# 3 lb combat robot with a horizontal spinner

**Who and why**
- Our combat-robot team enters 3 lb (beetleweight) events. It builds, fights and repairs its own machines.
- We need a radio-controlled robot whose main weapon spins in a horizontal plane.
- Three a year, spares included.

**Performance**
- Weapon: tip speed at least 70 m/s, stored energy at least 150 J, and full speed within 3 s of a dead stop.
- Drive: at least 2.5 m/s, with enough torque to push until the tyres slip.
- A full three-minute match on one charge.
- Drives and spins its weapon upside down on a flat floor.
- The front gets under opponents and keeps touching the floor over dips of 4 mm.

**Limits**
- 1,361 g ready to fight, which is the class limit.
- Fits a 320 x 220 x 75 mm slot in our travel case.
- Runs on 14.8 V lithium polymer packs, to suit our chargers.

**Loads**
- 3.5 kN sideways on the weapon's mounting, from a full hit on an opponent of equal mass.
- 150 N upwards on a wheel at the rear, and 100 N upwards under one side of the front.
- 100 N rearwards on a front corner, and 100 N downwards on the top.

**Arena and event rules**
- Indoor arena, with chips and loose screws on the floor.
- Power can be cut by hand from outside. A light shows that the robot is live.
- The weapon can be locked mechanically for carrying.
- Loss of radio signal stops every motor.

**In the pit**
- Within 20 minutes, with hand tools, we must be able to swap the battery and replace a damaged rear tyre.

---

The 3.5 kN hit and the 1,361 g limit pull against each other, so I start at the weapon and let the rest have what mass remains.

**One tooth, and an axle that survives it**

On 14.8 V a 1,300 rpm/V outrunner turns at 19,240 rpm. Stepped down 2.12:1, the blade runs at about 9,070 rpm, or 950 rad/s. With the tooth's corner at 87.9 mm, the tip does 83 m/s. At a closing speed of 2.9 m/s the opponent moves 2.9/151 = 19 mm into the sweep per turn. A bar with two teeth would halve that bite, so I use one tooth and a counterweight reaching 66 mm. A ring of 97 mm outside diameter puts more steel far from the axle. I estimate the inertia at 4.8e-4 kg m², which gives 0.5 x 4.8e-4 x 950² = 217 J.

The blade is 6 mm wear steel at 450 HB, laser-cut. If the whole 3.5 kN acts at the tip, the 11.6 mm neck, 11 mm behind it, sees 3500 x 11/135 = 285 MPa, which this steel carries easily.

Putting the blade straight on the motor would save a belt. But a 5 mm motor shaft with even 7.8 mm of overhang would see 3500 x 7.8/12.3 = 2,200 MPa. The blade therefore gets its own fixed axle, a 10 mm shoulder screw of grade 12.9, at 3500 x 7.8/98 = 280 MPa where it enters the frame. Supporting its top end as well would need a bridge over the blade, and I have no mass for one. The shoulder stands 10 mm deep in a bored socket. The socket's edge sees about 320 MPa, which rules out plastic and sets the frame's material: 7075-T6, milled from plate, with a 4 mm floor and 6 mm walls.

Two 6800 ball bearings would carry about 0.84 kN static each, together half of what I need. One HK1012 needle bearing is rated at 6.95 kN, or about 4.1 kN on this softer shoulder. Its middle lies within 0.2 mm of the blade's mid-plane, so a hit hardly tips it. Bronze and brass washers take the thrust, with 0.2 mm of end play.

The motor sits at x = 114.5 mm, behind the sweep. A toothed belt would pass each hit on to it. I use a 6 mm urethane stretch belt on smooth pulleys of 36.5 and 15 mm, which I expect to slip at about 0.6 N m at the blade, against 0.31 N m from the motor at its 22 A limit. An idler on a 623 bearing runs inside one side of the belt. Slots in the titanium motor plate give 0.7 mm of adjustment each way.

**Wheels under a blade**

The heavy blade is far forward, so by my mass estimate the front wheels carry about half the weight. Driving only the rear would waste that grip. Two more gearmotors would add 86 g. Instead, each side's gearmotor drives both wheels through 4 mm S3M belts.

The front wheels run beneath the blade, whose underside is 24 mm up, so they are 21.3 mm across. The rear ones are 64 mm. A 16-tooth driver with 45 teeth at the rear and 15 at the front gives both tyres the same ground speed: 2300 x 14.8/14 x 16/45 = 865 rpm, or 2.9 m/s. Half the weight at a friction of 1 slips at 6.7 N x 0.032 m = 0.21 N m, referred to the rear wheel. The motor gives 0.3 N m there continuously.

Each rear wheel turns on a 6 mm shoulder screw pressed into the body. At 150 N it sees 150 x 25.3/21.2 = 180 MPa. A brace ties it to the gearbox plate so that the belt keeps its tension. The front axle is an M4 bolt of grade 10.9 at 100 x 7.05/6.3 = 112 MPa, in an aluminium sleeve that spreads its load into the nylon arm. Gearmotor and arm each slide 0.5 mm either way to tension their belts, and a strip closes the front belt's channel against debris.

**Forks and upside-down running**

A fixed wedge would lift off at every dip. Two 3 mm wear-steel forks hang freely on an M4 bolt. They drop 8°, which takes the tip 5.2 mm below floor level. They rise 22°, where a heel lands on a ledge in the nose and the tip is still 8 mm under the blade. Without that stop, a fork could swing up into the blade.

Inverted, the robot stands on its rear tyres and the axle's head, whose top is at 41.5 mm. The line between them clears the tooth by 0.7 mm, or 0.5 mm once the end play is taken up. It then drives on the rear wheels alone and drags a steel head.

**Making three a year**

Three a year pays for no production tooling. Body, nose, arms, covers, wheel pulleys and carrier are sintered PA12, which gives belt teeth, cradles and hollows without a mould. Pockets open downwards or into the bay so that powder runs out. Plates, forks and the battery's guard are laser-cut, and the guard is then folded; the hub and weapon pulley are turned. The one mould is a simple one for the silicone tread, cured round a printed core whose twelve forked ribs key it. Motors, belts, bearings and controllers are bought.

**Power and wiring**

The limits are 22 A for the weapon and 4 A for each drive motor, so the peak is 30 A, the full short-time rating of the XT30 link. Link and screw switch feed one small board with a 40 A fuse. Board, switch and weapon controller sit on a carrier that is wired at the bench. Each motor has a keyed MR30 plug that passes through the body's wall, so a motor comes out without soldering.

**Assembly and service**

The body goes on the frame, then gearmotors, axles, arms, wheels and belts, then the deck covers and two M6 bolts. Nose and forks follow. Blade and weapon motor are hung in their belt at the bench and lowered together; the motor is drawn back onto its posts once the axle is tight. Electronics, battery in its guard, link tray and lid go in last. A battery swap means pulling the link, six lid screws, lifting the tray and sliding the new pack into the guard. A rear tyre and its core come off with four screws, leaving the pulley in place.

**Check against the brief**

- Tip speed: 83 m/s without load against 70; what air drag and belt slip take is to be measured. Energy: about 217 J against 150, an estimate to be tested.
- Spin-up: 4.8e-4 x 950/0.31 = 1.5 s at constant peak torque. Torque falls near top speed, so 3 s is to be tested.
- Drive speed: 2.9 m/s without load against 2.5, to be timed on the floor. Pushing to slip: met, 0.3 against 0.21 N m.
- Match time: 0.65 Ah at an assumed 10 A average is 3.9 minutes, but 3.1 with the usual fifth left in the pack; to be tested. If it falls short, the weapon's current limit must come down.
- Upside down: clear on a hard flat floor, and squashed tyres only lift the tooth, but 0.5 mm is little once the axle's head wears or the blade tilts in its bearing's clearance; to be tested. I must work out that tilt first; if it uses up the gap, the axle needs a taller head.
- Floor contact: met, 5.2 mm of drop against 4. Getting under opponents: the forks' toes are 0.6 mm high; to be tested.
- Debris: only the front belts are covered, and only between their pulleys. The weapon motor, its belt and the rear belts run open; to be tested. Whatever jams needs a cover, which isn't in the model yet.
- Mass: about 1,354 g with wires, an estimate with some 7 g in hand; to be tested on the scale.
- Case: met at 285 x 198 x 64 mm with the tooth forward, in a slot of 320 x 220 x 75. Voltage: met by a 14.8 V pack.
- The 3.5 kN hit: blade, axle, socket and bearing hold on calculation (both steels yield above 1,000 MPa, the aluminium near 500), the bearing with only 4.1/3.5 = 1.17 in hand on this shoulder. The frame's thin floor round the socket is to be tested.
- Wheel loads: the axles hold on calculation, as their steels yield above 900 MPa; the nylon round them is to be tested. The arm has walls of only 1 mm beside the axle's hole, less beside the axle's head, and 1.2 mm beside its wheel well, which I would inspect after fights. If they crack in the test, the frame's front ears must shrink.
- Front corner: to be tested. Top: the carrier's panel props the lid and buckles at about 230 N; the lid's own bending is to be tested.
- Rules: met by the link in the lid's opening, a lamp in the sloped front, controllers with failsafe, and an M4 bolt from the pit kit, put through the blade's small window into a tapped boss.
- Pit work: to be tested against 20 minutes.

Two risks stay open. The tooth passes the body by 1.4 mm, so a bent blade may rub; how far a hit bends it must be worked out, and the body's lobes cut back if they are in reach. Sintered nylon may crack under an opponent's weapon, which I haven't calculated; hence the spares, but that sum is due before release.

A burning battery I don't accept. With nylon alone, the lithium pack would have 8 mm of it behind, 2.5 mm below and a thin lid above. A strip of 0.8 mm titanium is therefore folded round its bottom, back and top, and a recess in the body's back wall makes room for it. The recess is open at the top, so the link tray has a lip that reaches into it; without the lip, the tray could slide back 1.2 mm. The guard's cut edges are filed round, since the soft pack slides past them at every swap. This guard weighs 17 g. To pay for part of that, the two M6 bolts are titanium too: in steel they would weigh 9.7 g more and put the robot some 3 g over the limit.

The pack's front and ends have no metal of their own. The motors and the frame stand ahead of it, and the ends lie 31 mm inside the flanks, behind the wheels. What the guard withstands I haven't calculated. Before any fight it still has to be tested in the body, round a dummy pack, with hits from behind, below, above and the side.

design.py (build123d, millimetres) builds the pieces and their assembly, and ends with product, the parts list, where each made piece names the folder of its shop programs. Its other words: bodies: what moves as one, the first standing still; joins: how the copies of a body hold; joints: a tree, each at 0 in the pose drawn; stops: copies that meet at the end of a range; couples: gears, screws, belts and cables; rolls: how it runs on the floor; cables: drawn only; order: each copy with the way it comes from, and how far; show: about six seconds of the product at work; along: threaded on before the wire is fixed; yearly: how many are made in a year; spec: the ratings, loads, sizes and flows of such a product; drives: what moves each axis. Part 1 of 3:

FILE: design.py
"""3 lb combat robot: a single-tooth ring blade on a milled frame, two hinged forks, four-wheel belt drive.

The datum is the blade axle at floor level. The forks point to -x, and the robot's right side is +y.
The chassis pieces share that datum; round pieces stand on their own axis.
"""
from math import asin, atan2, cos, degrees, dist, pi, radians, sin, tan

from build123d import *


SIDES = (-1, 1)  # left, right
GAP = 0.2  # between a print and its neighbour
LEAD_IN = 0.3  # chamfer on seats and spigots
TAKE_UP = 0.5  # each way, in the slots that tension a drive belt
M2_CLEAR, M3_CLEAR, M6_CLEAR = 2.4, 3.4, 6.6
M3_SINK, M4_SINK, M6_SINK = 6.72, 8.96, 13.44  # ISO 10642 heads
PAN_PILOT, PAN_CLEAR = 2.7, 3.8  # for 3.5 mm thread-forming screws
SMALL_PILOT, SMALL_CLEAR = 2.2, 3.2  # for 2.9 mm thread-forming screws
INSERT_D, INSERT_L = 4, 6  # M3 heat-set insert

# Frame
FRAME_Z, FLOOR_Z, EAR_Z, RIB_Z, FRAME_TOP = 3, 7, 8, 11.5, 21
FRAME_R, FRAME_WALL, FRAME_LEDGE = 33, 6, 4
RAIL_ANGLE, RAIL_END = 17.7, 79
FRAME_END = 105
PAD_R, SPINE_W, RIB_W = 13, 10, 6  # round the axle
BOSS_D, BOSS_Z, AXLE_HOLE = 20, 19.5, 8.2  # the axle's socket reaches up into the hub
LIP_FROM, LIP_END, LIP_W = (85.3, 35), 102.6, 2.5
EAR_R, EAR_ROOT_R, EAR_ROOM = 4, 2.2, TAKE_UP + GAP  # the room round an ear lets a side arm slide
NOSE_SCREWS = [(-33, 17), (8, 40.8)]
ARM_FRONT_SCREW, ARM_REAR_SCREW = (28, 47.5), (55.2, 56.8)
ARM_FRONT_EAR = (ARM_FRONT_SCREW[0] + 0.5, ARM_FRONT_SCREW[1] - 0.3)  # set back, so that the arm keeps a wall to its axle's seat and its wheel well
SPINE_SCREW_X, SPINE_SCREW_Z = 78.7, 16.5  # the screw stands proud between the belt's runs
IDLER_AT, IDLER_D, IDLER_Z, IDLER_H, IDLER_PAD_D = (45.5, 8.3), 13, 13, 7, 8
LOCK_X, LOCK_THREAD, LOCK_BOSS_D = 52, 4, 9  # outside the arena, a bolt through the blade's small window is screwed in here
NUT_POCKET_AF, NUT_POCKET_R, NUT_POCKET_Z = 13.6, 1.6, 7  # holds the axle nut
LOBE_X, LOBE_Y, LOBE_R, LOBE_PILOT_D, MAIN_BOLT_Z = 87, 51, 11.5, 11, 4

# Blade and hub
BLADE_Z, BLADE_T, BLADE_TURN = 24, 6, -30.7
RING_R, RING_INNER_R, BLADE_HUB_R = 48.5, 45, 26.5
TOOTH_X, TOOTH_W, TOOTH_HOLLOW, NECK_X, NECK_W = 87.5, 17.5, 0.6, 76.5, 11.6  # the tooth passes the body's lobes by 1.4
WEIGHT_R, WEIGHT_ANGLE, SPOKE_W = 66, 24.6, 15.5
HUB_SCREWS, HUB_PCD, HUB_SCREW_TURN = 12, 27.5, 15
CAP_D, CAP_T = 44, 2
HUB_Z, HUB_FLANGE_D, FLANGE_T = 12.5, 41, 1
KEEPER_D, KEEPER_T, HUB_BOSS_D, HUB_RELIEF_D = 50, 3, 34, 21  # boss and relief
BLADE_BORE, SPIGOT_D, SPIGOT_Z = 19, 18.97, 30.8
HUB_NOSE_D, HUB_NOSE_R = 17, 0.8
NEEDLE_SEAT, HUB_BORE, HUB_LIP = 13.975, 10.6, 1  # an R7 seat for the HK1012 needle bearing
NEEDLE_BEARING_BORE = 10  # shaft diameter, inside the needles
NEEDLE_BEARING_OD = 14  # outside diameter, once pressed in
NEEDLE_BEARING_L = 12  # width
NEEDLE_BEARING_NEEDLE = 1.5  # needle diameter
NEEDLE_BEARING_N = 18  # needles
NEEDLE_BEARING_WALL = 0.5  # cup wall
AXLE_D, AXLE_SHOULDER, AXLE_THREAD, AXLE_HEAD_Z, AXLE_HEAD_D, AXLE_HEAD_H = 10, 25, 6.5, 34.5, 14, 7
AXLE_NUT_H, THRUST_T, SHIM_T, END_PLAY = 4, 1, 0.5, 0.2
CAP_TOP = BLADE_Z + BLADE_T + CAP_T
SOCKET_Z = AXLE_HEAD_Z - AXLE_SHOULDER
HUB_FACE_H = BLADE_Z - KEEPER_T - HUB_Z
HUB_RELIEF_H = BOSS_Z + THRUST_T - HUB_Z
HUB_H = AXLE_HEAD_Z - SHIM_T - END_PLAY - HUB_Z

# Belts: width, back over the pitch line, land under it, tooth height, tooth foot and tip; pitch, groove width and depth
LUG = dict(width=6, back=0.8, land=0.5, high=1.6, foot=3, tip=2)
S3M = dict(width=4, back=0.5, land=0.38, high=1.05, foot=1.6, tip=0.7, pitch=3, groove=1.9, deep=1.2)
HUB_PULLEY_D, MOTOR_PULLEY_D, WEAPON_BELT_LUGS = 36.5, 15, 80  # both are smooth, so that the belt slips in a hit
DRIVE_TEETH, REAR_TEETH, FRONT_TEETH, REAR_BELT_TEETH, FRONT_BELT_TEETH = 16, 45, 15, 65, 80
WEAPON_BELT_Z, FRONT_BELT_Y, REAR_BELT_Y = 16.7, 68.3, 73
ROLLER_BEARING = dict(bore=3, inner=5.2, d=10, width=4)  # 623, in the idler and on the back of each front belt

# Weapon motor
MOTOR_X, MOTOR_D, MOTOR_H, MOTOR_PCD, MOTOR_SHAFT, MOTOR_STUD, MOTOR_FLAT = 114.5, 33, 20.5, 19, 5, 14, 2.1
POSTS, POST_H, POST_AF = [(102.3, 22.5), (125.7, 20.3)], 8, 5.5
PLATE_T, PLATE_EAR_R, PLATE_HOLE = 3, 4, 9.5
PLATE_TAKE_UP = 0.7  # each way, in the slots that tension the weapon belt
PULLEY_FLANGE_D, PULLEY_SCREW_Z, PULLEY_RECESS_D, PULLEY_RECESS = 20, 6.3, 12, 2.7

# Body
BODY_Z, DECK_Z, BODY_TOP, BODY_Y = 5, 35, 51, 62
BODY_FRONT, BROW_Z, SLOPE_TOP_X, BODY_BACK = 133, 40, 142.5, 187.5
BAY_FRONT, BAY_BACK, BAY_Y, BAY_Z = 135.5, 179.5, 55, 7.5
MOTOR_BAY_R = 18
COVER_T, COVER_INNER_Y, COVER_SCREW = 1, 27.5, (94.7, 31.7)
LID_FRONT, LID_BACK, LID_Y, LID_T = 142.7, 186.9, 60, 1.5
LID_SCREWS = [(146.1, 56.4), (183.4, 56.4), (183.4, 31.7)]
OPENING_X, OPENING_L, OPENING_W = 171.5, 50, 18
PORT_Y, PORT_Z, PORT_D = 27.8, 45.6, 5.2
SLOPE = degrees(atan2(BODY_TOP - BROW_Z, SLOPE_TOP_X - BODY_FRONT))
PORT_X = BODY_FRONT + (PORT_Z - BROW_Z) / tan(radians(SLOPE))
SLOPE_WALL, LAMP_DEPTH, SKIN = 3, 8.4, 2.5
LEAD_PORT_Y, LEAD_PORT_Z, LEAD_PORT_SIZE = -43.5, 39, (14, 6)
PLATE_Z = DECK_Z + POST_H
PULLEY_H = PLATE_Z - MOTOR_H - HUB_Z

# Drive
DRIVE_X, DRIVE_Z = 116.5, 19.3
GEARBOX_D, GEARBOX_L, GEARBOX_PCD, GEARBOX_BOSS, GEARBOX_RATIO = 22, 19, 17, 10, 14
DRIVE_MOTOR_L, DRIVE_SHAFT, DRIVE_FLAT = 16, 4, 1.5
MOUNT_T, MOUNT_EAR, MOUNT_EAR_R = 1.5, (16, 6.3), 3.6
DRIVE_PULLEY_Y, DRIVE_PULLEY_L, DRIVE_FLANGE_D, DRIVE_FLANGE_T = 65.1, 11.2, 19.4, 0.9
DRIVE_SCREW_Z = REAR_BELT_Y - DRIVE_PULLEY_Y  # the set screw lies under the outer belt
REAR_X, REAR_D, REAR_Y, REAR_W = 164.7, 64, 75.5, 23.5
CORE_R, DISH_R, DISH_FLOOR_R, CORE_WEB = 23.3, 22, 20.5, 7.5
RIBS, RIB_TIP_R, RIB_SPREAD, RIB_T = 12, 29.5, 9.5, 0.9
WHEEL_PCD, WHEEL_HUB_D, REAR_FLANGE_D, REAR_FACE = 26.6, 16, 45, 4.8
CORE_BORE, WHEEL_BOSS_D, RIB_NOTCH_R, RIB_NOTCH_W = WHEEL_HUB_D + GAP, 6.4, 26, 4
BRACE_T, BRACE_R = 4, 10.5
REAR_AXLE_D, REAR_SHOULDER, REAR_THREAD, REAR_HEAD_AF, REAR_HEAD_H = 6, 40, 8, 10, 4
REAR_AXLE_Y, AXLE_BOSS_D, REAR_SOCKET = 43.5, 15, 5.95  # the axle is pressed into its reamed socket
BUSH_D, BUSH_L, BUSH_FLANGE_D, BUSH_WALL = 8, 8, 12, 1  # flanged composite bush 6 x 8 x 8
REAR_HUB_Y = BODY_Y + BRACE_T + SHIM_T + BUSH_WALL
REAR_HUB_L = REAR_AXLE_Y + REAR_SHOULDER - END_PLAY - BUSH_WALL - REAR_HUB_Y
FRONT_X, FRONT_D, FRONT_Y = 20.7, 21.3, 54.4
TYRE_W, TYRE_BLOCKS, TYRE_GROOVE = 11.5, 16, 1.2
TYRE_SEAT_D, TYRE_STRETCH, RIM_D, RIM_T = 14, 0.6, 16, 1.3  # the tyre's bead lies between two rims
DISC_D, DISC_T = 17, 1.7
FRONT_BEARING = dict(bore=4, inner=5.6, d=9, width=4)  # 684
WHEEL_HUB_L, SEAT_PRESS, SEAT_FLOAT = 18, 0.06, 0.05  # the seats grip in nylon, and are deep enough that the nut loads only the inner rings
REAR_Z, FRONT_Z = REAR_D / 2, FRONT_D / 2

# Side arms, nose and forks
ARM_FRONT, GUARD_FRONT, GUARD_BACK, RAMP_X, ARM_Z = 15.8, 29.5, 104.2, 65, 4
ARM_TOP = 20.6
WELL_Y, CHANNEL_Y, ARM_Y, STRIP_T = 53.1, 65.8, 74.5, 2
FRONT_AXLE_Y, ARM_SINK_Z, ARM_SCREW_Z, SLEEVE_D = 45.5, 20, 17.5, 6  # the axle's head overlaps the sleeve all round, and holds the wheel in the arm
BELT_ROOM, ROLLER_ROOF, STRIP_BOSS_D = 0.4, 1, 6.3
STRIP_SCREWS = [(37.9, 10.7), (57.9, 11.9), (93.5, 14.8)]
NOSE_Z, NOSE_R, NOSE_FRONT, NOSE_BACK, HORN_X, HORN_Y, NOSE_EDGE = 3.5, 52, -43.5, 15.1, 3.2, 83.5, 0.6
PIVOT_X, PIVOT_Z, KNUCKLE_R, KNUCKLE_Y = -48.2, 12.5, 5.2, 14.5
FORK_Y, FORK_T, FORK_PLAY, FORK_HOLE, FORK_SLOT_X, FORK_RANGE = 7, 3, 0.3, 4.2, -40, (-8, 22)
LEDGE_Z, HEEL_X, HEEL_ROOF_Z = 10.5, -35.5, 19  # the pocket for a fork's heel
NOSE_SCREW_Z = 19.5

# Electrics
BATTERY_SIZE, PAD_T, BATTERY_GUARD_T, TRAY_T = (25, 62, 30), 2.5, 0.8, 1.5
BATTERY_X = BAY_BACK - GAP - BATTERY_SIZE[0] / 2
TRAY_Z, PAD_SQUEEZE = BAY_Z + PAD_T + BATTERY_SIZE[2] + 2 * BATTERY_GUARD_T, 0.5
FENCE_X, FENCE_Y, FENCE_T, FENCE_H = BAY_BACK - BATTERY_SIZE[0] - 2 * GAP, BATTERY_SIZE[1] / 2 + 0.5, 1.5, 15
PANEL_T, PANEL_Y, RAIL_T, DOWEL_D = 2, 29.4, 1.2, 6
CARRIER_SCREWS, CARRIER_BOSS_D, CARRIER_BOSS_H, CARRIER_SINK, DOWEL_X = [(150.4, -4), (150.4, 14)], 7.4, 9, 5.5, 132
BOARD_L, BOARD_W, BOARD_T, BOARD_HOLES, BOARD_X, BOARD_Y, BOARD_Z = 44, 24, 1.6, 37, 138.5, 5, 21
BOARD_PADS = {"battery": [(11.5, 0), (-8, 8.3)], "weapon": [(13.5, 8.3), (19, 8.3)], "left": [(-12, -5), (-12, -9.2)], "right": [(12, -5), (12, -9.2)],
              "receiver": [(-17, -8), (-20, -8)], "lamp": [(-16, 9), (-16 - 2.54, 9)]}  # plus, minus
DRIVE_ESC_SIZE, WEAPON_ESC_SIZE, RECEIVER_SIZE = (22, 5, 13), (6, 30, 13), (4, 12, 19)
DRIVE_ESC_X, WEAPON_ESC_Y, WEAPON_ESC_Z, RECEIVER_Y, NICHE_DEPTH = 162, -4.5, 28, -31.5, 5
DRIVE_PLUG_X, DRIVE_PLUG_Y = 149, 44.6
SWITCH_W, SWITCH_H, SWITCH_HOLES, SWITCH_BACK_T, SWITCH_DEPTH = 12.7, 6.4, 8.6, 2.5, SLOPE_WALL + GAP
LINK_W, LINK_T, SLEEVE_L, HEAVY_D = 10.2, 5.2, 10, 2.6  # XT30
CLIP_X, CLIP_L, CLIP_T, CLIP_PAD, CLIP_BARB = 170.5, 8, 0.9, 2, 0.45
PLUG_W, PLUG_T, PLUG_L, PLUG_NOSE, SOCKET_L, PLUG_PITCH = 13.4, 5.3, 6, 5, 9, 3.5  # MR30
TUNNEL_SIZE = (7, 15)  # lets a drive motor's plug through
DRIVE_LEAD_Y = BODY_Y - GEARBOX_L - 1

UP = (Align.CENTER, Align.CENTER, Align.MIN)
DOWN = (Align.CENTER, Align.CENTER, Align.MAX)


# ---------------------------------------------------------------- layout helpers

def polar(r, angle):
    return r * cos(radians(angle)), r * sin(radians(angle))


def pairs(*points):
    """Each point on the left side and on the right."""
    return [(x, side * y) for x, y in points for side in SIDES]


def closed(*points):
    """A right half outline, completed by mirroring it."""
    return [*points, *[(x, -y) for x, y in reversed(points) if y]]


def corners(sketch, *points):
    """The sketch's vertices nearest to the points."""
    return [sketch.vertices().sort_by_distance((*point, 0))[0] for point in points]


def outward(side, x, y, z, turn=0):
    """A place on one side whose z axis points away from the robot's middle."""
    return Plane((x, side * y, z), x_dir=(1, 0, 0), z_dir=(0, side, 0)).location * Rot(0, 0, -side * turn)


def port(side, depth=0):
    """A place behind a hole of the sloped front, with z pointing out of it."""
    return Location((PORT_X, side * PORT_Y, PORT_Z), (0, -SLOPE, 0)) * Pos(0, 0, -depth)


def rail_y(x, r=FRAME_R):
    """Half the width of the frame's wedge, which is tangent to a circle round the axle."""
    return r / cos(radians(RAIL_ANGLE)) + x * tan(radians(RAIL_ANGLE))


def wedge(r, end):
    with BuildSketch() as plan:
        with BuildLine():
            nose = CenterArc((0, 0), r, 90 + RAIL_ANGLE, 180 - 2 * RAIL_ANGLE)
            Polyline(nose @ 1, (end, -rail_y(end, r)), (end, rail_y(end, r)), nose @ 0)
        make_face()
    return plan.sketch


def slot(d, travel=TAKE_UP):
    """A hole that lets its screw move that far each way along x."""
    with BuildSketch() as shape:
        SlotCenterToCenter(2 * travel, d)
    return shape.sketch


def tangent(point, r, hand):
    """Where a line from the point touches a circle round the origin."""
    return polar(r, degrees(atan2(point[1], point[0]) + hand * (pi / 2 - asin(r / dist(point, (0, 0))))))


# ---------------------------------------------------------------- belts and teeth

def pitch_r(belt, teeth):
    return teeth * belt["pitch"] / (2 * pi)


def tip_r(belt, teeth):
    return round(pitch_r(belt, teeth) - belt["land"] - 0.05, 2)


def lug_r(d):
    """The radius of the lug belt's pitch line on a smooth pulley."""
    return d / 2 + LUG["high"] + LUG["land"]


def toothed(belt, teeth):
    """A pulley's section, with one groove on +x."""
    with BuildSketch() as wheel:
        Circle(tip_r(belt, teeth))
        with PolarLocations(tip_r(belt, teeth), teeth):
            SlotOverall(2 * belt["deep"], belt["groove"], mode=Mode.SUBTRACT)
    return wheel.sketch


class Loop:
    """A taut line, anticlockwise round circles (x, y, r); a circle with a negative r presses on it from outside."""

    def __init__(self, wheels):
        self.wheels = wheels
        runs = list(zip(wheels, wheels[1:] + wheels[:1]))
        leaves = [atan2(b[1] - a[1], b[0] - a[0]) - asin((b[2] - a[2]) / dist(a[:2], b[:2])) - pi / 2 for a, b in runs]
        self.meets = leaves[-1:] + leaves[:-1]
        self.wraps = [(out - on) % (2 * pi) - 2 * pi * (w[2] < 0) for w, on, out in zip(wheels, self.meets, leaves)]
        self.spans = [(dist(a[:2], b[:2]) ** 2 - (b[2] - a[2]) ** 2) ** 0.5 for a, b in runs]
        self.length = sum(w[2] * wrap + span for w, wrap, span in zip(wheels, self.wraps, self.spans))

    def on_wheel(self, i, angle, h):
        x, y, r = self.wheels[i]
        return x + (r + h) * cos(angle), y + (r + h) * sin(angle)

    def point(self, s, h):
        """The point s along the line and h outside it."""
        s %= self.length
        for i, (wheel, on, wrap, span) in enumerate(zip(self.wheels, self.meets, self.wraps, self.spans)):
            if s <= wheel[2] * wrap:
                return self.on_wheel(i, on + s / wheel[2], h)
            s -= wheel[2] * wrap
            if s <= span + 1e-9:
                x, y = self.on_wheel(i, on + wrap, h)
                return x - s * sin(on + wrap), y + s * cos(on + wrap)
            s -= span

    def outline(self, h=0):
        with BuildSketch() as shape:
            with BuildLine():
                for i, (on, wrap) in enumerate(zip(self.meets, self.wraps)):
                    ThreePointArc(*[self.on_wheel(i, on + wrap * part, h) for part in (0, 0.5, 1)])
                    Line(self.on_wheel(i, on + wrap, h), self.on_wheel((i + 1) % len(self.wheels), on + wrap, h))
            make_face()
        return shape.sketch


class Belt(Loop):
    """A toothed belt on its pitch line; the first wheel has a groove on +x."""

    def __init__(self, form, teeth, wheels):
        super().__init__(wheels)
        self.form, self.teeth, self.step = form, teeth, self.length / teeth
        self.first = (wheels[0][2] * (-self.meets[0] % (2 * pi))) % self.step

    def phase(self, i):
        """The angle of a groove of wheel i."""
        start, r = sum(self.wheels[k][2] * self.wraps[k] + self.spans[k] for k in range(i)), self.wheels[i][2]
        tooth = self.first + self.step * round((start + r * self.wraps[i] / 2 - self.first) / self.step)
        return degrees((self.meets[i] + (tooth - start) / r) % (self.form["pitch"] / r))

    def section(self):
        b = self.form
        tooth = [(-b["foot"] / 2, 0), (-b["tip"] / 2, b["high"]), (b["tip"] / 2, b["high"]), (b["foot"] / 2, 0)]
        inside = [self.point(self.first + k * self.step + u, -b["land"] - h) for k in range(self.teeth) for u, h in tooth]
        with BuildSketch() as band:
            add(self.outline(b["back"]))
            Polygon(*inside, align=None, mode=Mode.SUBTRACT)
        return band.sketch


DRIVE_WHEEL = (DRIVE_X, DRIVE_Z, pitch_r(S3M, DRIVE_TEETH))
ROLLER_AT = (DRIVE_X - MOUNT_EAR[0], DRIVE_Z + MOUNT_EAR[1])  # on the guard's screw
WEAPON_LOOP = Belt(LUG, WEAPON_BELT_LUGS, [(0, 0, lug_r(HUB_PULLEY_D)), (MOTOR_X, 0, lug_r(MOTOR_PULLEY_D)), (*IDLER_AT, lug_r(IDLER_D))])
REAR_LOOP = Belt(S3M, REAR_BELT_TEETH, [DRIVE_WHEEL, (REAR_X, REAR_Z, pitch_r(S3M, REAR_TEETH))])
FRONT_WHEEL = (FRONT_X, FRONT_Z, pitch_r(S3M, FRONT_TEETH))
FRONT_LOOP = Belt(S3M, FRONT_BELT_TEETH, [DRIVE_WHEEL, (*ROLLER_AT, -ROLLER_BEARING["d"] / 2 - S3M["back"]), FRONT_WHEEL])


def make_weapon_belt():
    with BuildPart() as belt:
        extrude(WEAPON_LOOP.section(), LUG["width"] / 2, both=True)
    return belt.part


def make_drive_belt(loop):
    with BuildPart() as belt:
        with BuildSketch(Plane.XZ):
            add(loop.section())
        extrude(amount=S3M["width"] / 2, both=True)
    return belt.part


# ---------------------------------------------------------------- frame

FRAME_EARS = pairs(*NOSE_SCREWS, ARM_FRONT_EAR, ARM_REAR_SCREW)
FRAME_TAPS = [*pairs(*NOSE_SCREWS, ARM_FRONT_SCREW, ARM_REAR_SCREW), IDLER_AT, (SPINE_SCREW_X, 0)]
LOBES = pairs((LOBE_X, LOBE_Y))


def ear_plan(grow=0, gap=0):
    """The frame's wall with its tapped lugs, under the nose and the side arms; with room round both, the pockets that take them"""
    with BuildSketch() as ears:
        add(wedge(FRAME_R + gap, RAIL_END - 10))
        for x, y in FRAME_EARS:
            way = degrees(atan2(y, x)) if x < 0 else (90 + RAIL_ANGLE) * (1 if y > 0 else -1)
            with Locations(Location((x, y), way) * Pos(-3, 0)):
                SlotCenterToCenter(6, 2 * (EAR_R + grow))
        fillet([v for v in ears.vertices() if 0.5 < min(dist((v.X, v.Y), e) for e in FRAME_EARS) - EAR_R - grow < 3.5], EAR_ROOT_R)
    return ears.sketch


def frame_windows():
    ledge = FRAME_R - FRAME_WALL - FRAME_LEDGE
    with BuildSketch() as windows:
        Polygon((51, SPINE_W / 2), (98.4, SPINE_W / 2), (84.8, 32.5), (74, rail_y(74, ledge)), (51, rail_y(51, ledge)), align=None)
        Polygon((15, SPINE_W / 2), (38.5, SPINE_W / 2), (43, 17), (43, rail_y(43, ledge)), (9, rail_y(9, ledge)), align=None)
        fillet(windows.vertices(), 3.5)
        mirror(about=Plane.XZ)
    return windows.sketch


def frame_ribs():
    with BuildSketch() as ribs:
        Circle(PAD_R)
        Rectangle(LIP_END - 1, RIB_W, align=(Align.MIN, Align.CENTER))
        with Locations(IDLER_AT):
            Circle(IDLER_PAD_D / 2)
            Rectangle(IDLER_PAD_D, IDLER_AT[1], align=(Align.CENTER, Align.MAX))
        with Locations((LOCK_X, 0)):
            Circle(LOCK_BOSS_D / 2)
        for side in SIDES:
            SlotArc(Edge.make_line((LIP_FROM[0], side * LIP_FROM[1]), (LIP_END, 0)), LIP_W)
        beside_lock = pairs((LOCK_X + 3, RIB_W / 2), (LOCK_X - 3, RIB_W / 2))
        fillet(corners(ribs, *pairs((PAD_R, RIB_W / 2), (LIP_END - 3, RIB_W / 2)), (IDLER_AT[0] - IDLER_PAD_D / 2, RIB_W / 2), *beside_lock), 2.2)
        with Locations(*LOBES):
            Circle(LOBE_PILOT_D / 2)
    return ribs.sketch


def make_frame():
    with BuildPart() as frame:
        with BuildSketch(Plane.XY.offset(FRAME_Z)):
            add(wedge(FRAME_R, RAIL_END))
            with BuildSketch() as tail:
                Polygon(*closed((RAIL_END, rail_y(RAIL_END)), (88, rail_y(88)), (97, 57), (97, 28), (FRAME_END, 12)), align=None)
                fillet(corners(tail, *pairs((88, rail_y(88)), (97, 57), (97, 28), (FRAME_END, 12))), 6)
            add(frame_windows(), mode=Mode.SUBTRACT)
        extrude(amount=FLOOR_Z - FRAME_Z)
        with BuildSketch(Plane.XY.offset(FRAME_Z)):
            add(ear_plan())
            add(wedge(FRAME_R - FRAME_WALL, RAIL_END), mode=Mode.SUBTRACT)
        extrude(amount=EAR_Z - FRAME_Z)
        with BuildSketch(Plane.XY.offset(FLOOR_Z)):  # the wall, which butts on the body's lobes
            add(wedge(FRAME_R, RAIL_END))
            add(wedge(FRAME_R - FRAME_WALL, RAIL_END + 1), mode=Mode.SUBTRACT)
            with Locations(*LOBES):
                Circle(LOBE_R + GAP, mode=Mode.SUBTRACT)
        extrude(amount=FRAME_TOP - FLOOR_Z)
        with BuildSketch(Plane.XY.offset(FLOOR_Z)):
            add(frame_ribs())
        extrude(amount=RIB_Z - FLOOR_Z)
        with Locations((0, 0, RIB_Z)):  # the axle's socket, which carries the thrust washer
            Cylinder(BOSS_D / 2, BOSS_Z - RIB_Z, align=UP)
        with BuildSketch(Plane.XY.offset(FRAME_Z)) as pocket:
            RegularPolygon(NUT_POCKET_AF / 2, 6, major_radius=False)
            fillet(pocket.vertices(), NUT_POCKET_R)
        extrude(amount=NUT_POCKET_Z - FRAME_Z, mode=Mode.SUBTRACT)
        with Locations((0, 0, BOSS_Z)):  # the nut draws the axle's shoulder down on the socket's floor
            CounterBoreHole(AXLE_HOLE / 2, AXLE_D / 2, BOSS_Z - SOCKET_Z)
        chamfer(frame.edges().filter_by(GeomType.CIRCLE).filter_by_position(Axis.Z, BOSS_Z, BOSS_Z).sort_by(SortBy.RADIUS)[0], LEAD_IN)
        with Locations((LOCK_X, 0)):
            Hole(LOCK_THREAD / 2)
        with Locations(*FRAME_TAPS):
            Hole(3 / 2)
        with Locations(*[Location((x, y, FRAME_Z), (180, 0, 0)) for x, y in LOBES]):
            CounterSinkHole(M6_CLEAR / 2, M6_SINK / 2 + MAIN_BOLT_Z - FRAME_Z, counter_sink_angle=90)
    return frame.part


# ---------------------------------------------------------------- weapon

def blade_plan():
    neck = (-NECK_X, NECK_W / 2)
    root = tangent(neck, BLADE_HUB_R, -1)
    with BuildSketch() as web:  # the arm, the hub and the spoke
        Circle(BLADE_HUB_R)
        Polygon(*closed(neck, root), align=None)
        Rectangle(RING_R - 1, SPOKE_W, align=(Align.MIN, Align.CENTER))
    with BuildSketch() as openings:
        Circle(RING_INNER_R)
        add(web.sketch, mode=Mode.SUBTRACT)
        fillet(corners(openings, *pairs((-42, 15.5))), 2.7)
        fillet(corners(openings, *pairs((RING_INNER_R, SPOKE_W / 2), (BLADE_HUB_R, SPOKE_W / 2))), 4)
    with BuildSketch() as slots:  # two windows lighten the arm
        Polygon(*closed((-44.5, 5.5), (-20, 12.2)), align=None)
        Circle(BLADE_HUB_R - 0.5, mode=Mode.SUBTRACT)
        Polygon(*closed((-57, 2), (-48.5, 4.2)), align=None)
        fillet(slots.vertices(), 1.8)
    with BuildSketch() as plan:
        with BuildLine():
            rim = CenterArc((0, 0), WEIGHT_R, -WEIGHT_ANGLE, 2 * WEIGHT_ANGLE)
            Polyline(rim @ 1, (0, 0), rim @ 0)
        make_face()
        with BuildLine():
            tip = ThreePointArc((-TOOTH_X, TOOTH_W / 2), (TOOTH_HOLLOW - TOOTH_X, 0), (-TOOTH_X, -TOOTH_W / 2))
            Polyline(tip @ 0, *closed(neck, root), tip @ 1)
        make_face()
        Circle(RING_R)
        fillet(corners(plan, *pairs(neck)), 15)
        fillet(corners(plan, *pairs((-46.5, 14), polar(RING_R, WEIGHT_ANGLE))), 5)
        add([openings.sketch, slots.sketch], mode=Mode.SUBTRACT)
    return plan.sketch


def make_blade():
    with BuildPart() as blade:
        extrude(blade_plan(), BLADE_T)
        with Locations((0, 0, BLADE_T)):
            CounterSinkHole(BLADE_BORE / 2, BLADE_BORE / 2 + LEAD_IN, counter_sink_angle=90)
        with PolarLocations(HUB_PCD / 2, HUB_SCREWS, HUB_SCREW_TURN):
            Hole(M3_CLEAR / 2)
    return blade.part


def make_hub():
    """Pulley, the boss that carries the blade, and the spigot that centres it and holds the needle bearing."""
    with BuildPart() as hub:
        Cylinder(HUB_FLANGE_D / 2, FLANGE_T, align=UP)
        Cylinder(HUB_PULLEY_D / 2, HUB_FACE_H, align=UP)
        Cylinder(HUB_BOSS_D / 2, BLADE_Z - HUB_Z, align=UP)
        Cylinder(SPIGOT_D / 2, SPIGOT_Z - HUB_Z, align=UP)
        chamfer(hub.edges().group_by(Axis.Z)[-1], LEAD_IN)
        Cylinder(HUB_NOSE_D / 2, HUB_H, align=UP)
        fillet(hub.edges().group_by(Axis.Z)[-1], HUB_NOSE_R)
        with BuildSketch(Plane.XZ):  # the relief clears the frame's socket, and its ceiling runs on the thrust washer
            relief, seat, lip = HUB_RELIEF_D / 2, NEEDLE_SEAT / 2, HUB_H - HUB_LIP
            Polygon((0, 0), (relief + LEAD_IN, 0), (relief, LEAD_IN), (relief, HUB_RELIEF_H), (seat + LEAD_IN, HUB_RELIEF_H), (seat, HUB_RELIEF_H + LEAD_IN),
                    (seat, lip), (0, lip), align=None)
        revolve(axis=Axis.Z, mode=Mode.SUBTRACT)
        Hole(HUB_BORE / 2)
        with PolarLocations(HUB_PCD / 2, HUB_SCREWS, HUB_SCREW_TURN):
            Hole(3 / 2)
    return hub.part


def make_hub_cap():
    with BuildPart() as cap:
        with BuildSketch():
            Circle(CAP_D / 2)
            Circle(BLADE_BORE / 2 + 0.15, mode=Mode.SUBTRACT)
            with PolarLocations(HUB_PCD / 2, HUB_SCREWS, HUB_SCREW_TURN):
                Circle(M3_CLEAR / 2, mode=Mode.SUBTRACT)
        extrude(amount=CAP_T)
    return cap.part


def make_hub_flange():
    """Keeps the belt down on the hub's pulley; the blade clamps it on the pulley's shoulder."""
    return make_ring(HUB_BOSS_D + GAP, KEEPER_D, KEEPER_T)


def make_ring(bore, d, length):
    with BuildPart() as ring:
        Cylinder(d / 2, length, align=UP)
        Hole(bore / 2)
    return ring.part


def make_weapon_pulley():
    with BuildPart() as pulley:
        Cylinder(PULLEY_FLANGE_D / 2, FLANGE_T, align=UP)
        Cylinder(MOTOR_PULLEY_D / 2, PULLEY_H, align=UP)
        with Locations((0, 0, HUB_FACE_H)):
            Cylinder(PULLEY_FLANGE_D / 2, PULLEY_H - HUB_FACE_H, align=UP)
        Hole(MOTOR_SHAFT / 2)
        Cylinder(PULLEY_RECESS_D / 2, PULLEY_RECESS, align=UP, mode=Mode.SUBTRACT)  # lets the shaft reach through the nut's nylon ring
        with Locations((0, 0, PULLEY_SCREW_Z)):  # set screw on the shaft's flat
            Cylinder(3 / 2, PULLEY_FLANGE_D, rotation=(0, 90, 0), align=UP, mode=Mode.SUBTRACT)
    return pulley.part


def make_motor_plate():
    posts = pairs(*[(x - MOTOR_X, y) for x, y in POSTS])
    left_front, right_front, left_rear, right_rear = [(*post, PLATE_EAR_R) for post in posts]
    bosses = [(*polar(MOTOR_PCD / 2, angle), 4.2) for angle in (-45, 45, 135, 225)]
    with BuildPart() as plate:
        with BuildSketch():
            add(Loop([left_front, (-4, 23.3, 50), left_rear, (17.5, -11.5, -6.5), bosses[0], (15.6, 0, -6), bosses[1], (17.5, 11.6, -6.5), right_rear,
                      (0.5, 15.8, -4), right_front, (-17.2, 12, -6.5), bosses[2], (-15.6, 0, -6), bosses[3], (-17.2, -12.5, -6.5)]).outline())
            Circle(PLATE_HOLE / 2, mode=Mode.SUBTRACT)
            with PolarLocations(MOTOR_PCD / 2, 4, 45):
                Circle(M3_CLEAR / 2, mode=Mode.SUBTRACT)
            with Locations(*posts):
                add(slot(M3_CLEAR, PLATE_TAKE_UP), mode=Mode.SUBTRACT)
            with BuildSketch(mode=Mode.SUBTRACT) as lens:  # window over the leads
                with BuildLine():
                    ThreePointArc((-6.8, -15), (0, -10.6), (6.8, -15))
                    ThreePointArc((6.8, -15), (0, -16), (-6.8, -15))
                make_face()
                fillet(lens.vertices(), 0.6)
            with Locations((-4.8, -21), (4.6, -20.8)):  # two small windows in the left web
                RectangleRounded(5.2, 3.8, 0.6, mode=Mode.SUBTRACT)
        extrude(amount=PLATE_T)
    return plate.part


def make_lead_guard():
    """Sits between the left posts and keeps the leads off the motor's bell."""
    (front_x, front_y), (rear_x, rear_y) = [(x - MOTOR_X, -y) for x, y in POSTS]
    with BuildPart() as guard:
        with BuildSketch(Plane.XY.offset(POST_H - GAP)):
            SlotArc(Edge.make_line((front_x, front_y), (rear_x, rear_y)), 8.6)
            with Locations((front_x, front_y), (rear_x, rear_y)):  # round, so that the posts may stop at any angle
                Circle(6.6 / 2, mode=Mode.SUBTRACT)
        extrude(amount=-1.2)
        with Locations((-0.5, -21.7)):
            Box(15, 5, POST_H - GAP, align=UP)
        with BuildSketch(Plane.XZ):  # the leads are laid in from above, and the plate closes the notch
            with Locations((0, POST_H)):
                RectangleRounded(10.5, 9.2, 1.7)
        extrude(amount=30, mode=Mode.SUBTRACT)
    return guard.part


def idler_seat():
    """Diameter and depth; the bearing stands in the middle of the shell."""
    return ROLLER_BEARING["d"] - SEAT_PRESS, (IDLER_H + ROLLER_BEARING["width"]) / 2


def make_idler():
    """A shell on a ball bearing."""
    seat, depth = idler_seat()
    with BuildPart() as idler:
        Cylinder(IDLER_D / 2, IDLER_H, align=UP)
        Cylinder(seat / 2, depth, align=UP, mode=Mode.SUBTRACT)
        chamfer(idler.faces().filter_by(Plane.XY).filter_by(lambda face: abs(face.center().Z - depth) > 1).edges(), LEAD_IN)
        Hole(seat / 2 - 0.6)
    return idler.part


# ---------------------------------------------------------------- nose and forks

def make_nose():
    with BuildPart() as nose:
        with BuildSketch(Plane.XY.offset(NOSE_Z)) as plan:
            Circle(NOSE_R)
            with Locations((NOSE_FRONT, 0)):
                Rectangle(NOSE_BACK - NOSE_FRONT, 2 * HORN_Y, align=(Align.MIN, Align.CENTER), mode=Mode.INTERSECT)
            Polygon(*closed((-22, 44.5), (0.8, HORN_Y), (HORN_X + 0.8, HORN_Y - 0.3), (HORN_X - 0.4, HORN_Y - 9), (HORN_X, WELL_Y), (NOSE_BACK, WELL_Y)), align=None)
            fillet(corners(plan, *pairs((-19.5, 48.7), (NOSE_FRONT, 28.5))), 6)
            Rectangle(KNUCKLE_R + 1 - PIVOT_X, 2 * KNUCKLE_Y, align=(Align.MAX, Align.CENTER))
            add(wedge(FRAME_R + GAP, NOSE_BACK + 1), mode=Mode.SUBTRACT)
        extrude(amount=FRAME_TOP - NOSE_Z)
        middles = {edge: edge.center() for edge in nose.edges().filter_by(Plane.XY)}
        chamfer([edge for edge, p in middles.items() if NOSE_FRONT + 0.1 < p.X < HORN_X + 1 and dist((p.X, p.Y), (0, 0)) > NOSE_R - 1], NOSE_EDGE)  # round the cheeks and horns
        with BuildSketch(Plane.XZ):  # the front tapers to the knuckle
            with Locations((PIVOT_X, PIVOT_Z)):
                Circle(KNUCKLE_R)
                brow, chin = (11, FRAME_TOP - PIVOT_Z), (6.5, NOSE_Z - PIVOT_Z)
                Polygon(tangent(chin, KNUCKLE_R, -1), chin, (70, chin[1]), (70, brow[1]), brow, tangent(brow, KNUCKLE_R, 1), align=None)
        extrude(amount=HORN_Y + 1, both=True, mode=Mode.INTERSECT)
        for side in SIDES:
            with Locations((FORK_SLOT_X, side * FORK_Y, 0)):
                Box(20, FORK_T + 2 * FORK_PLAY, 2 * FRAME_TOP + 2, align=(Align.MAX, Align.CENTER, Align.CENTER), mode=Mode.SUBTRACT)
            with Locations((HEEL_X, side * FORK_Y, LEDGE_Z)):
                Box(HEEL_X - PIVOT_X, FORK_T + 2 * FORK_PLAY, HEEL_ROOF_Z - LEDGE_Z, align=(Align.MAX, Align.CENTER, Align.MIN), mode=Mode.SUBTRACT)
        with Locations(outward(1, PIVOT_X, KNUCKLE_Y, PIVOT_Z)):
            CounterSinkHole(FORK_HOLE / 2, M4_SINK / 2, counter_sink_angle=90)
        with BuildSketch() as pockets:  # hollow from below
            SlotArc(CenterArc((0, 0), (FRAME_R + NOSE_R) / 2, 97, 36), NOSE_R - FRAME_R - 2 * SKIN)
            with BuildSketch() as horn:
                Polygon((-14.5, 51.5), (0.3, 52), (0.3, 77), align=None)
                fillet(horn.vertices(), 2)
            mirror(about=Plane.XZ)
        extrude(amount=FRAME_TOP - SKIN, mode=Mode.SUBTRACT)
        extrude(ear_plan(EAR_ROOM, GAP), EAR_Z, mode=Mode.SUBTRACT)
        with Locations(*[(x, y, NOSE_SCREW_Z) for x, y in pairs(*NOSE_SCREWS)]):
            CounterSinkHole(M3_CLEAR / 2, M3_SINK / 2, counter_sink_angle=90)
    return nose.part


def fork_plan():
    """About the pivot. A flat meets the back of the slot as the tip drops, and the heel lands on the nose's ledge as it rises"""
    down, up = [radians(angle) for angle in FORK_RANGE]
    flat = [((FORK_SLOT_X - PIVOT_X - z * sin(down)) / cos(down), z) for z in (-9.5, -3)]
    heel = [(x, (LEDGE_Z - PIVOT_Z + x * sin(up)) / cos(up)) for x in (7.2, 11.9)]
    with BuildSketch() as plan:
        Polygon((-38.5, -PIVOT_Z), (-1, -10.7), *flat, *heel, (11.2, 4.6), (7.5, 5), (5, 6.8), (-3.5, 6.8), (-6.8, 3.5), (-5.2, -6.3), (-30.8, -10.3), (-31.1, -9),
                (-38.5, 0.6 - PIVOT_Z), align=None)
        fillet(corners(plan, heel[0]), 0.8)
        fillet(corners(plan, (-5.2, -6.3)), 1)
        fillet(corners(plan, (-30.8, -10.3)), 0.4)
    return plan.sketch


def make_fork():
    with BuildPart() as fork:
        extrude(fork_plan(), FORK_T)
        Hole(FORK_HOLE / 2)
    return fork.part


# ---------------------------------------------------------------- side arms

def make_right_arm():
    """Its three screws stand in slots: it slides along the frame to tension the front belt."""
    root_y, roller_w = BODY_Y + MOUNT_T, ROLLER_BEARING["width"]
    pocket_r = ROLLER_BEARING["d"] / 2 + TAKE_UP + BELT_ROOM
    crown = Vector(*ROLLER_AT) + tangent((RAMP_X - ROLLER_AT[0], ARM_TOP - ROLLER_AT[1]), pocket_r + ROLLER_ROOF, -1)
    with BuildPart() as arm:
        with BuildSketch(Plane.XY.offset(ARM_Z)):
            Polygon((ARM_FRONT, rail_y(ARM_FRONT, FRAME_R + GAP)), (LOBE_X, rail_y(LOBE_X, FRAME_R + GAP)), (LOBE_X, root_y),
                    (GUARD_FRONT, root_y), (GUARD_FRONT, WELL_Y), (ARM_FRONT, WELL_Y), align=None)
            with Locations((LOBE_X, LOBE_Y)):
                Circle(LOBE_R + TAKE_UP, mode=Mode.SUBTRACT)
        extrude(amount=ARM_TOP - ARM_Z)
        with BuildSketch(Plane.XZ.offset(-root_y)) as flank:  # the guard ramps up behind the blade's sweep
            Polygon((GUARD_FRONT, FRONT_Z), (34.5, FRONT_Z - 2), (34.5, 2.3), (97, 5.3), (97, 19), (GUARD_BACK, 19), (GUARD_BACK, ROLLER_AT[1]), crown,
                    (RAMP_X, ARM_TOP), (GUARD_FRONT, ARM_TOP), align=None)
            fillet(corners(flank, (RAMP_X, ARM_TOP)), 60)
            with Locations(ROLLER_AT):
                Circle(pocket_r + ROLLER_ROOF)
            Rectangle(GUARD_BACK, BODY_TOP, align=Align.MIN, mode=Mode.INTERSECT)
        extrude(amount=root_y - ARM_Y)
        with BuildSketch(Plane.XZ.offset(-CHANNEL_Y)):  # belt channel
            add(FRONT_LOOP.outline(S3M["back"] + BELT_ROOM))
            Polygon((FRONT_X, 2.9), (DRIVE_X, 7.6), (DRIVE_X, DRIVE_Z), (FRONT_X, FRONT_Z), align=None)
        extrude(amount=CHANNEL_Y - ARM_Y, mode=Mode.SUBTRACT)
        with BuildSketch(Plane(outward(1, ROLLER_AT[0], CHANNEL_Y, ROLLER_AT[1], -45))):  # the roller goes in from behind and below
            SlotCenterPoint((pocket_r, 0), (0, 0), 2 * pocket_r)
        extrude(amount=2 * (FRONT_BELT_Y - CHANNEL_Y), mode=Mode.SUBTRACT)
        for y in (CHANNEL_Y, FRONT_BELT_Y + roller_w / 2):  # two pads clamp its inner ring
            with BuildSketch(Plane(outward(1, ROLLER_AT[0], y, ROLLER_AT[1]))):
                add(slot(ROLLER_BEARING["inner"]))
            extrude(amount=FRONT_BELT_Y - roller_w / 2 - CHANNEL_Y)
        with BuildSketch(Plane.XZ.offset(-CHANNEL_Y)):  # bosses and a rib between the belt's runs
            with Locations(*STRIP_SCREWS):
                Circle(STRIP_BOSS_D / 2)
            for a, b in zip(STRIP_SCREWS, STRIP_SCREWS[1:]):
                SlotArc(Edge.make_line(a, b), STRIP_T)
        extrude(amount=CHANNEL_Y + STRIP_T - ARM_Y)
        with Locations(outward(1, FRONT_X, WELL_Y, FRONT_Z)):  # wheel well, and the hole for the axle's sleeve
            Cylinder(FRONT_D / 2 + 1, ARM_Y - WELL_Y, align=UP, mode=Mode.SUBTRACT)
            CounterSinkHole(SLEEVE_D / 2 + 0.05, SLEEVE_D / 2 + LEAD_IN, WELL_Y - FRONT_AXLE_Y, counter_sink_angle=90)
        with BuildSketch(Plane(outward(1, FRONT_X, FRONT_AXLE_Y, FRONT_Z, 30))):  # holds the axle's head
            add(hexagon(7 + GAP))
        extrude(amount=-10, mode=Mode.SUBTRACT)
        with Locations(*[outward(1, x, ARM_Y - STRIP_T, z) for x, z in STRIP_SCREWS]):
            Hole(PAN_PILOT / 2, ARM_Y - STRIP_T - root_y)
        with BuildSketch(Plane(outward(1, ROLLER_AT[0], root_y, ROLLER_AT[1]))):
            add(slot(M3_CLEAR))
        extrude(amount=ARM_Y - root_y, mode=Mode.SUBTRACT)
        with BuildSketch() as pocket:  # hollow from below
            Polygon((34.5, 48.5), (48, 52.6), (48, root_y - 1), (34.5, root_y - 1), align=None)
            Polygon((62.5, 57), (74.5, 60.8), (74.5, root_y + 0.5), (62.5, root_y + 0.5), align=None)
            fillet(pocket.vertices(), 1.5)
        extrude(amount=ARM_TOP - SKIN, mode=Mode.SUBTRACT)
        extrude(ear_plan(EAR_ROOM, GAP), EAR_Z, mode=Mode.SUBTRACT)
        with BuildSketch():
            with Locations(ARM_FRONT_SCREW, ARM_REAR_SCREW):
                add(slot(M3_CLEAR))
        extrude(amount=ARM_TOP, mode=Mode.SUBTRACT)
        with BuildSketch(Plane.XY.offset(ARM_SINK_Z)) as sink:
            with Locations(ARM_FRONT_SCREW):
                add(slot(M3_SINK))
        extrude(amount=ARM_TOP - ARM_SINK_Z, mode=Mode.SUBTRACT)
        extrude(Pos(0, 0, ARM_SINK_Z) * sink.sketch_local, (M3_CLEAR - M3_SINK) / 2, taper=45, mode=Mode.SUBTRACT)
        with BuildSketch(Plane.XY.offset(ARM_SCREW_Z)):
            with Locations(Location(ARM_REAR_SCREW, 90 + RAIL_ANGLE) * Pos(-3, 0)):
                SlotCenterToCenter(6, 9)
        extrude(amount=FRAME_TOP - ARM_SCREW_Z, mode=Mode.SUBTRACT)
    return arm.part


def make_right_strip():
    with BuildPart() as strip:
        with BuildSketch(Plane.XZ.offset(-ARM_Y)) as plan:
            Polygon((33.5, 3.9), (100, 7.1), (100, 20.5), (33.5, 17.9), align=None)
            fillet(plan.vertices(), 2.5)
            with Locations(*STRIP_SCREWS):
                Circle(PAN_CLEAR / 2, mode=Mode.SUBTRACT)
        extrude(amount=STRIP_T)
    return strip.part


def left_hand(right):
    with BuildPart() as left:
        add(mirror(right, Plane.XZ, mode=Mode.PRIVATE))
    return left.part


def make_left_arm():
    return left_hand(make_right_arm())


def make_left_strip():
    return left_hand(make_right_strip())


# ---------------------------------------------------------------- body

MOUNT_SCREWS = [(DRIVE_X + i * MOUNT_EAR[0], DRIVE_Z + k * MOUNT_EAR[1]) for i, k in ((-1, 1), (-1, -1), (1, 1), (1, -1))]
CRADLE_W = GEARBOX_D + 2 * GAP
BOARD_SCREWS = [BOARD_Y + side * BOARD_HOLES / 2 for side in SIDES]

def make_body():
    with BuildPart() as body:
        with BuildSketch(Plane.XY.offset(FLOOR_Z)) as deck:
            Polygon(*closed((MOTOR_X, 12), (99.8, 17), (96, 23), (93, 24), (89.7, 30), (LOBE_X - 1, 42), (LOBE_X, BODY_Y), (BODY_FRONT, BODY_Y)), align=None)
            with Locations(*LOBES):
                Circle(LOBE_R)
            fillet(corners(deck, *pairs((LOBE_X, LOBE_Y - LOBE_R), (96, 23))), 2)
            fillet(corners(deck, *pairs((89.7, 30), (93, 24), (99.8, 17))), 3)
            with Locations((MOTOR_X, 0)):
                Circle(MOTOR_BAY_R, mode=Mode.SUBTRACT)
        extrude(amount=DECK_Z - FLOOR_Z)
        with BuildSketch(Plane.XY.offset(BODY_Z)):  # belly behind the frame
            Polygon(*closed((FRAME_END + 1, BODY_Y), (BODY_FRONT, BODY_Y)), align=None)
            with Locations((MOTOR_X, 0)):
                Circle(MOTOR_BAY_R, mode=Mode.SUBTRACT)
        extrude(amount=FLOOR_Z - BODY_Z)
        with BuildSketch(Plane.XZ) as flank:
            Polygon((BODY_FRONT, BODY_Z), (BODY_BACK - 9, BODY_Z), (BODY_BACK, 16), (BODY_BACK, BODY_TOP), (SLOPE_TOP_X, BODY_TOP), (BODY_FRONT, BROW_Z), align=None)
            fillet(corners(flank, (BODY_FRONT, BROW_Z), (BODY_BACK - 9, BODY_Z), (BODY_BACK, 16)), 3)
        extrude(amount=BODY_Y, both=True)
        chamfer([e for e in body.edges() if abs(abs(e.center().Y) - BODY_Y) < 0.01 and e.center().Z > BODY_TOP - 0.01], 0.8)
        with BuildSketch(Plane.XZ):  # electronics bay
            knee = BROW_Z + (BAY_FRONT - BODY_FRONT) * tan(radians(SLOPE)) - SLOPE_WALL / cos(radians(SLOPE))
            brim = BAY_FRONT + (BODY_TOP - 3 - knee) / tan(radians(SLOPE))
            Polygon((BAY_FRONT, BAY_Z), (BAY_BACK - 2, BAY_Z), (BAY_BACK, BAY_Z + 1.5), (BAY_BACK, BODY_TOP), (brim, BODY_TOP), (brim, BODY_TOP - 3), (BAY_FRONT, knee), align=None)
        extrude(amount=BAY_Y, both=True, mode=Mode.SUBTRACT)
        with Locations((BAY_BACK, 0, BAY_Z + PAD_T + BATTERY_GUARD_T - GAP)):  # recess for the back of the battery's guard, open at the top
            Box(BATTERY_GUARD_T + GAP, BATTERY_SIZE[1] + 2 * GAP, BODY_TOP, align=(Align.MIN, Align.CENTER, Align.MIN), mode=Mode.SUBTRACT)
        with Locations(*[(x, y, BODY_TOP) for x, y in pairs(LID_SCREWS[0])]):
            Cylinder(3.8, 9, align=DOWN)
        with BuildSketch(Plane.YZ.offset(BAY_BACK)):  # but for the guard's recess, the back wall is whole behind the battery, and thinned only beside it
            for side in SIDES:
                with Locations((side * 44, 32.5)):
                    RectangleRounded(16, 31, 3)
        extrude(amount=BODY_BACK - BAY_BACK - SKIN, mode=Mode.SUBTRACT)
        with BuildSketch(Plane.XZ):  # so are the side walls, round the axle
            Polygon((BAY_FRONT + 2, 10), (177, 10), (177, 22), (155, 22), (155, 40), (BAY_FRONT + 2, 40), align=None)
        extrude(amount=BODY_Y - SKIN, both=True, mode=Mode.SUBTRACT)
        with BuildSketch():  # the deck is hollow from below, ahead of each gearmotor
            with Locations(*pairs((99.5, 41.5))):
                RectangleRounded(7, 11, 2)
        extrude(amount=DECK_Z - SKIN, mode=Mode.SUBTRACT)
        with BuildSketch():  # and under the cover's screw
            with Locations(*pairs((98.5, 33))):
                RectangleRounded(9, 15, 2)
        extrude(amount=DECK_Z - 12, mode=Mode.SUBTRACT)
        with BuildSketch(Plane.XY.offset(BAY_Z)):  # and at its inner end, under the posts
            with Locations((DRIVE_X + CRADLE_W / 2 + TAKE_UP, 0)):
                Rectangle(20, 2 * COVER_INNER_Y, align=(Align.MAX, Align.CENTER))
            with Locations((MOTOR_X, 0)):
                Circle(MOTOR_BAY_R + SKIN, mode=Mode.SUBTRACT)
        extrude(amount=DECK_Z - INSERT_L - 1.5 - SKIN - BAY_Z, mode=Mode.SUBTRACT)
        with Locations((BAY_FRONT, 0, BAY_Z)):  # and behind it from the bay, where the receiver lies
            for y, width in ((RECEIVER_Y, RECEIVER_SIZE[1] + 3), (34, 10)):
                with Locations((0, y, 0)):
                    Box(NICHE_DEPTH, width, DECK_Z - SKIN - BAY_Z, align=(Align.MAX, Align.CENTER, Align.MIN), mode=Mode.SUBTRACT)
        with Locations(*[Location((BAY_FRONT, y, BOARD_Z), (0, 90, 0)) for y in BOARD_SCREWS]):  # sockets for the carrier's dowels
            CounterSinkHole(DOWEL_D / 2 + GAP, DOWEL_D / 2 + GAP + LEAD_IN, BAY_FRONT - DOWEL_X + 2 * GAP, counter_sink_angle=90)
        with Locations(*[Location((x, y, BODY_Z), (180, 0, 0)) for x, y in CARRIER_SCREWS]):
            CounterSinkHole(SMALL_CLEAR / 2, CARRIER_SINK / 2, BAY_Z - BODY_Z, counter_sink_angle=90)
        for side in SIDES:  # fences locate the battery and carry the drive controllers
            with Locations((FENCE_X, side * (FENCE_Y + FENCE_T / 2), BAY_Z)):
                Box(BAY_BACK - FENCE_X, FENCE_T, FENCE_H, align=(Align.MIN, Align.CENTER, Align.MIN))
            with Locations(outward(side, REAR_X, REAR_AXLE_Y - REAR_HEAD_H, REAR_Z)):  # lengthens the axle's socket
                Cylinder(AXLE_BOSS_D / 2, BAY_Y - REAR_AXLE_Y + REAR_HEAD_H, align=UP)
            with BuildSketch(Plane(outward(side, REAR_X, REAR_AXLE_Y, REAR_Z))):  # holds its head while the wheel's nut is turned
                add(hexagon(REAR_HEAD_AF + GAP))
            extrude(amount=-REAR_HEAD_H, mode=Mode.SUBTRACT)
            with Locations(outward(side, REAR_X, REAR_AXLE_Y, REAR_Z) * Rot(180, 0, 0)):
                Cone(REAR_SOCKET / 2, REAR_SOCKET / 2 + LEAD_IN, LEAD_IN, align=DOWN, mode=Mode.SUBTRACT)
            for y, length, r in ((BODY_Y, GEARBOX_L, CRADLE_W / 2), (BODY_Y - GEARBOX_L, DRIVE_MOTOR_L + 1.5, 3)):  # gearmotor cradle
                with BuildSketch(Plane.XZ.offset(-side * y)):
                    with Locations((DRIVE_X, DRIVE_Z - CRADLE_W / 2)):
                        RectangleRounded(CRADLE_W + 2 * TAKE_UP, BODY_TOP, r, align=(Align.CENTER, Align.MIN))
                extrude(amount=side * length, mode=Mode.SUBTRACT)
            with BuildSketch(Plane.YZ.offset(DRIVE_X)):  # way for its leads
                with Locations((side * DRIVE_LEAD_Y, DRIVE_Z - 2)):
                    RectangleRounded(*TUNNEL_SIZE, 1)
            extrude(amount=BAY_FRONT - DRIVE_X, mode=Mode.SUBTRACT)
            with Locations(outward(side, ROLLER_AT[0], BODY_Y, ROLLER_AT[1])):
                Hole(INSERT_D / 2, INSERT_L + 3)
            with Locations(*[outward(side, x, BODY_Y, z) for x, z in MOUNT_SCREWS[1:]]):
                Hole(SMALL_PILOT / 2, 13)
        with Locations(port(-1, LAMP_DEPTH)):  # the lamp's socket
            Cylinder(PORT_D / 2 + 1.5, LAMP_DEPTH - 1, align=UP)
        with Locations(*[port(side) for side in SIDES]):  # for the lamp on the left and the switch's key on the right
            Hole(PORT_D / 2, LAMP_DEPTH)
        with BuildSketch(Plane.YZ.offset(BODY_FRONT - 1)):  # way for the weapon motor's leads and their plug
            with Locations((LEAD_PORT_Y, LEAD_PORT_Z)):
                RectangleRounded(*LEAD_PORT_SIZE, 0.5)
        extrude(amount=9, mode=Mode.SUBTRACT)
        with Locations(outward(1, REAR_X, 0, REAR_Z)):
            Hole(REAR_SOCKET / 2)
        with Locations(*[Location((x, y, FLOOR_Z), (180, 0, 0)) for x, y in LOBES]):  # the bore for the frame's pilot runs on, to save weight
            CounterBoreHole(M6_CLEAR / 2, LOBE_PILOT_D / 2 + GAP, DECK_Z - 2 * SKIN - FLOOR_Z)
        with Locations(*[(x, y, DECK_Z) for x, y in pairs(*POSTS)]):  # for heat-set inserts
            Hole(INSERT_D / 2, INSERT_L + 1.5)
        with Locations(*[(x, y, DECK_Z) for x, y in pairs(COVER_SCREW)]):
            Hole(PAN_PILOT / 2, 10)
        with Locations(*[(x, y, BODY_TOP) for x, y in pairs(*LID_SCREWS)]):
            Hole(PAN_PILOT / 2, 9.5)
    return body.part


def make_right_deck_cover():
    with BuildPart() as cover:
        with BuildSketch(Plane.XY.offset(DECK_Z)) as plan:
            back = BODY_FRONT - GAP
            Polygon((LOBE_X, BODY_Y + 1), (LOBE_X, 42), (90.8, COVER_INNER_Y), (back, COVER_INNER_Y), (back, BODY_Y + 1), align=None)
            with Locations((LOBE_X, LOBE_Y)):
                Circle(BODY_Y + 1 - LOBE_Y)
            fillet(corners(plan, (90.8, COVER_INNER_Y), (LOBE_X + 1, 39), (back, BODY_Y + 1)), 3.5)
            with Locations((LOBE_X, LOBE_Y)):
                Circle(M6_CLEAR / 2, mode=Mode.SUBTRACT)
            with Locations(COVER_SCREW):
                Circle(PAN_CLEAR / 2, mode=Mode.SUBTRACT)
        extrude(amount=COVER_T)
        with BuildSketch(Plane.XZ.offset(-BODY_Y)):  # saddle on the gearbox
            with Locations((DRIVE_X, DECK_Z)):
                Rectangle(GEARBOX_D + 2 * TAKE_UP, 10, align=(Align.CENTER, Align.MAX))
            with Locations((DRIVE_X, DRIVE_Z)):
                add(slot(CRADLE_W), mode=Mode.SUBTRACT)
        extrude(amount=8)
        with Locations((DRIVE_X, BODY_Y, DECK_Z)):  # thicker where it spans the cradle
            Box(GEARBOX_D, BODY_Y - COVER_INNER_Y - 1, SKIN - COVER_T, align=(Align.CENTER, Align.MAX, Align.MAX))
    return cover.part


def make_left_deck_cover():
    return left_hand(make_right_deck_cover())


def make_lid():
    with BuildPart() as lid:
        with BuildSketch():
            with Locations(((LID_FRONT + LID_BACK) / 2, 0)):
                RectangleRounded(LID_BACK - LID_FRONT, 2 * LID_Y, 1)
            with Locations((OPENING_X, 0)):
                RectangleRounded(OPENING_W, OPENING_L, 1.1, mode=Mode.SUBTRACT)
            with Locations(*pairs(*LID_SCREWS)):
                Circle(PAN_CLEAR / 2, mode=Mode.SUBTRACT)
        extrude(amount=LID_T)
    return lid.part


def make_link_tray():
    """The lid presses it on the battery's guard."""
    width, length, height = BATTERY_SIZE[0], OPENING_L + 4, BODY_TOP - TRAY_Z
    with BuildPart() as tray:
        Box(width, length, height, align=UP)
        with Locations((0, 0, TRAY_T)):
            Box(width - 2 * TRAY_T, length, height, align=UP, mode=Mode.SUBTRACT)
        with Locations((width / 2, 0, 0)):  # a lip reaches into the guard's recess, and keeps the tray from sliding back
            Box(BATTERY_GUARD_T + GAP, length, TRAY_T, align=(Align.MIN, Align.CENTER, Align.MIN))
        with BuildSketch(Plane.YZ):  # a strap that hooks over the battery's ends
            with Locations((0, TRAY_T)):
                Rectangle(2 * (FENCE_Y + TRAY_T), 3 * TRAY_T, align=(Align.CENTER, Align.MAX))
            Rectangle(2 * FENCE_Y, 3 * TRAY_T, align=(Align.CENTER, Align.MAX), mode=Mode.SUBTRACT)
        extrude(amount=4, both=True)
        with BuildSketch(Plane.XZ):  # the plugged link snaps in between two jaws, and stays there upside down
            jaw, seat = LINK_W / 2 + 0.05, TRAY_T + CLIP_PAD
            catch, tip = seat + LINK_T - CLIP_BARB, height - GAP
            with Locations((CLIP_X - BATTERY_X, 0)):
                Rectangle(LINK_W - 2, seat, align=(Align.CENTER, Align.MIN))
                for side in SIDES:
                    outline = [(jaw, 0), (jaw + CLIP_T, 0), (jaw + CLIP_T, tip), (jaw + 0.1, tip), (jaw - CLIP_BARB, catch + CLIP_BARB), (jaw, catch)]
                    Polygon(*[(side * x, z) for x, z in outline[::side]], align=None)
        extrude(amount=CLIP_L / 2, both=True)
    return tray.part


def make_battery_guard():
    """A strip folded round the pack's bottom, back and top; it ends where the pack's front corners begin to round."""
    depth, width, height = BATTERY_SIZE
    with BuildPart() as guard:
        with BuildSketch(Plane.XZ):
            with Locations((0, height / 2 + BATTERY_GUARD_T)):
                RectangleRounded(depth + 2 * (GAP + BATTERY_GUARD_T), height + 2 * BATTERY_GUARD_T, 2 + BATTERY_GUARD_T)
                RectangleRounded(depth + 2 * GAP, height, 2, mode=Mode.SUBTRACT)
            with Locations((2 - depth / 2, 0)):  # open at the front, where the pack slides in
                Rectangle(depth, 3 * height, align=(Align.MIN, Align.CENTER), mode=Mode.INTERSECT)
        extrude(amount=width / 2, both=True)
    return guard.part
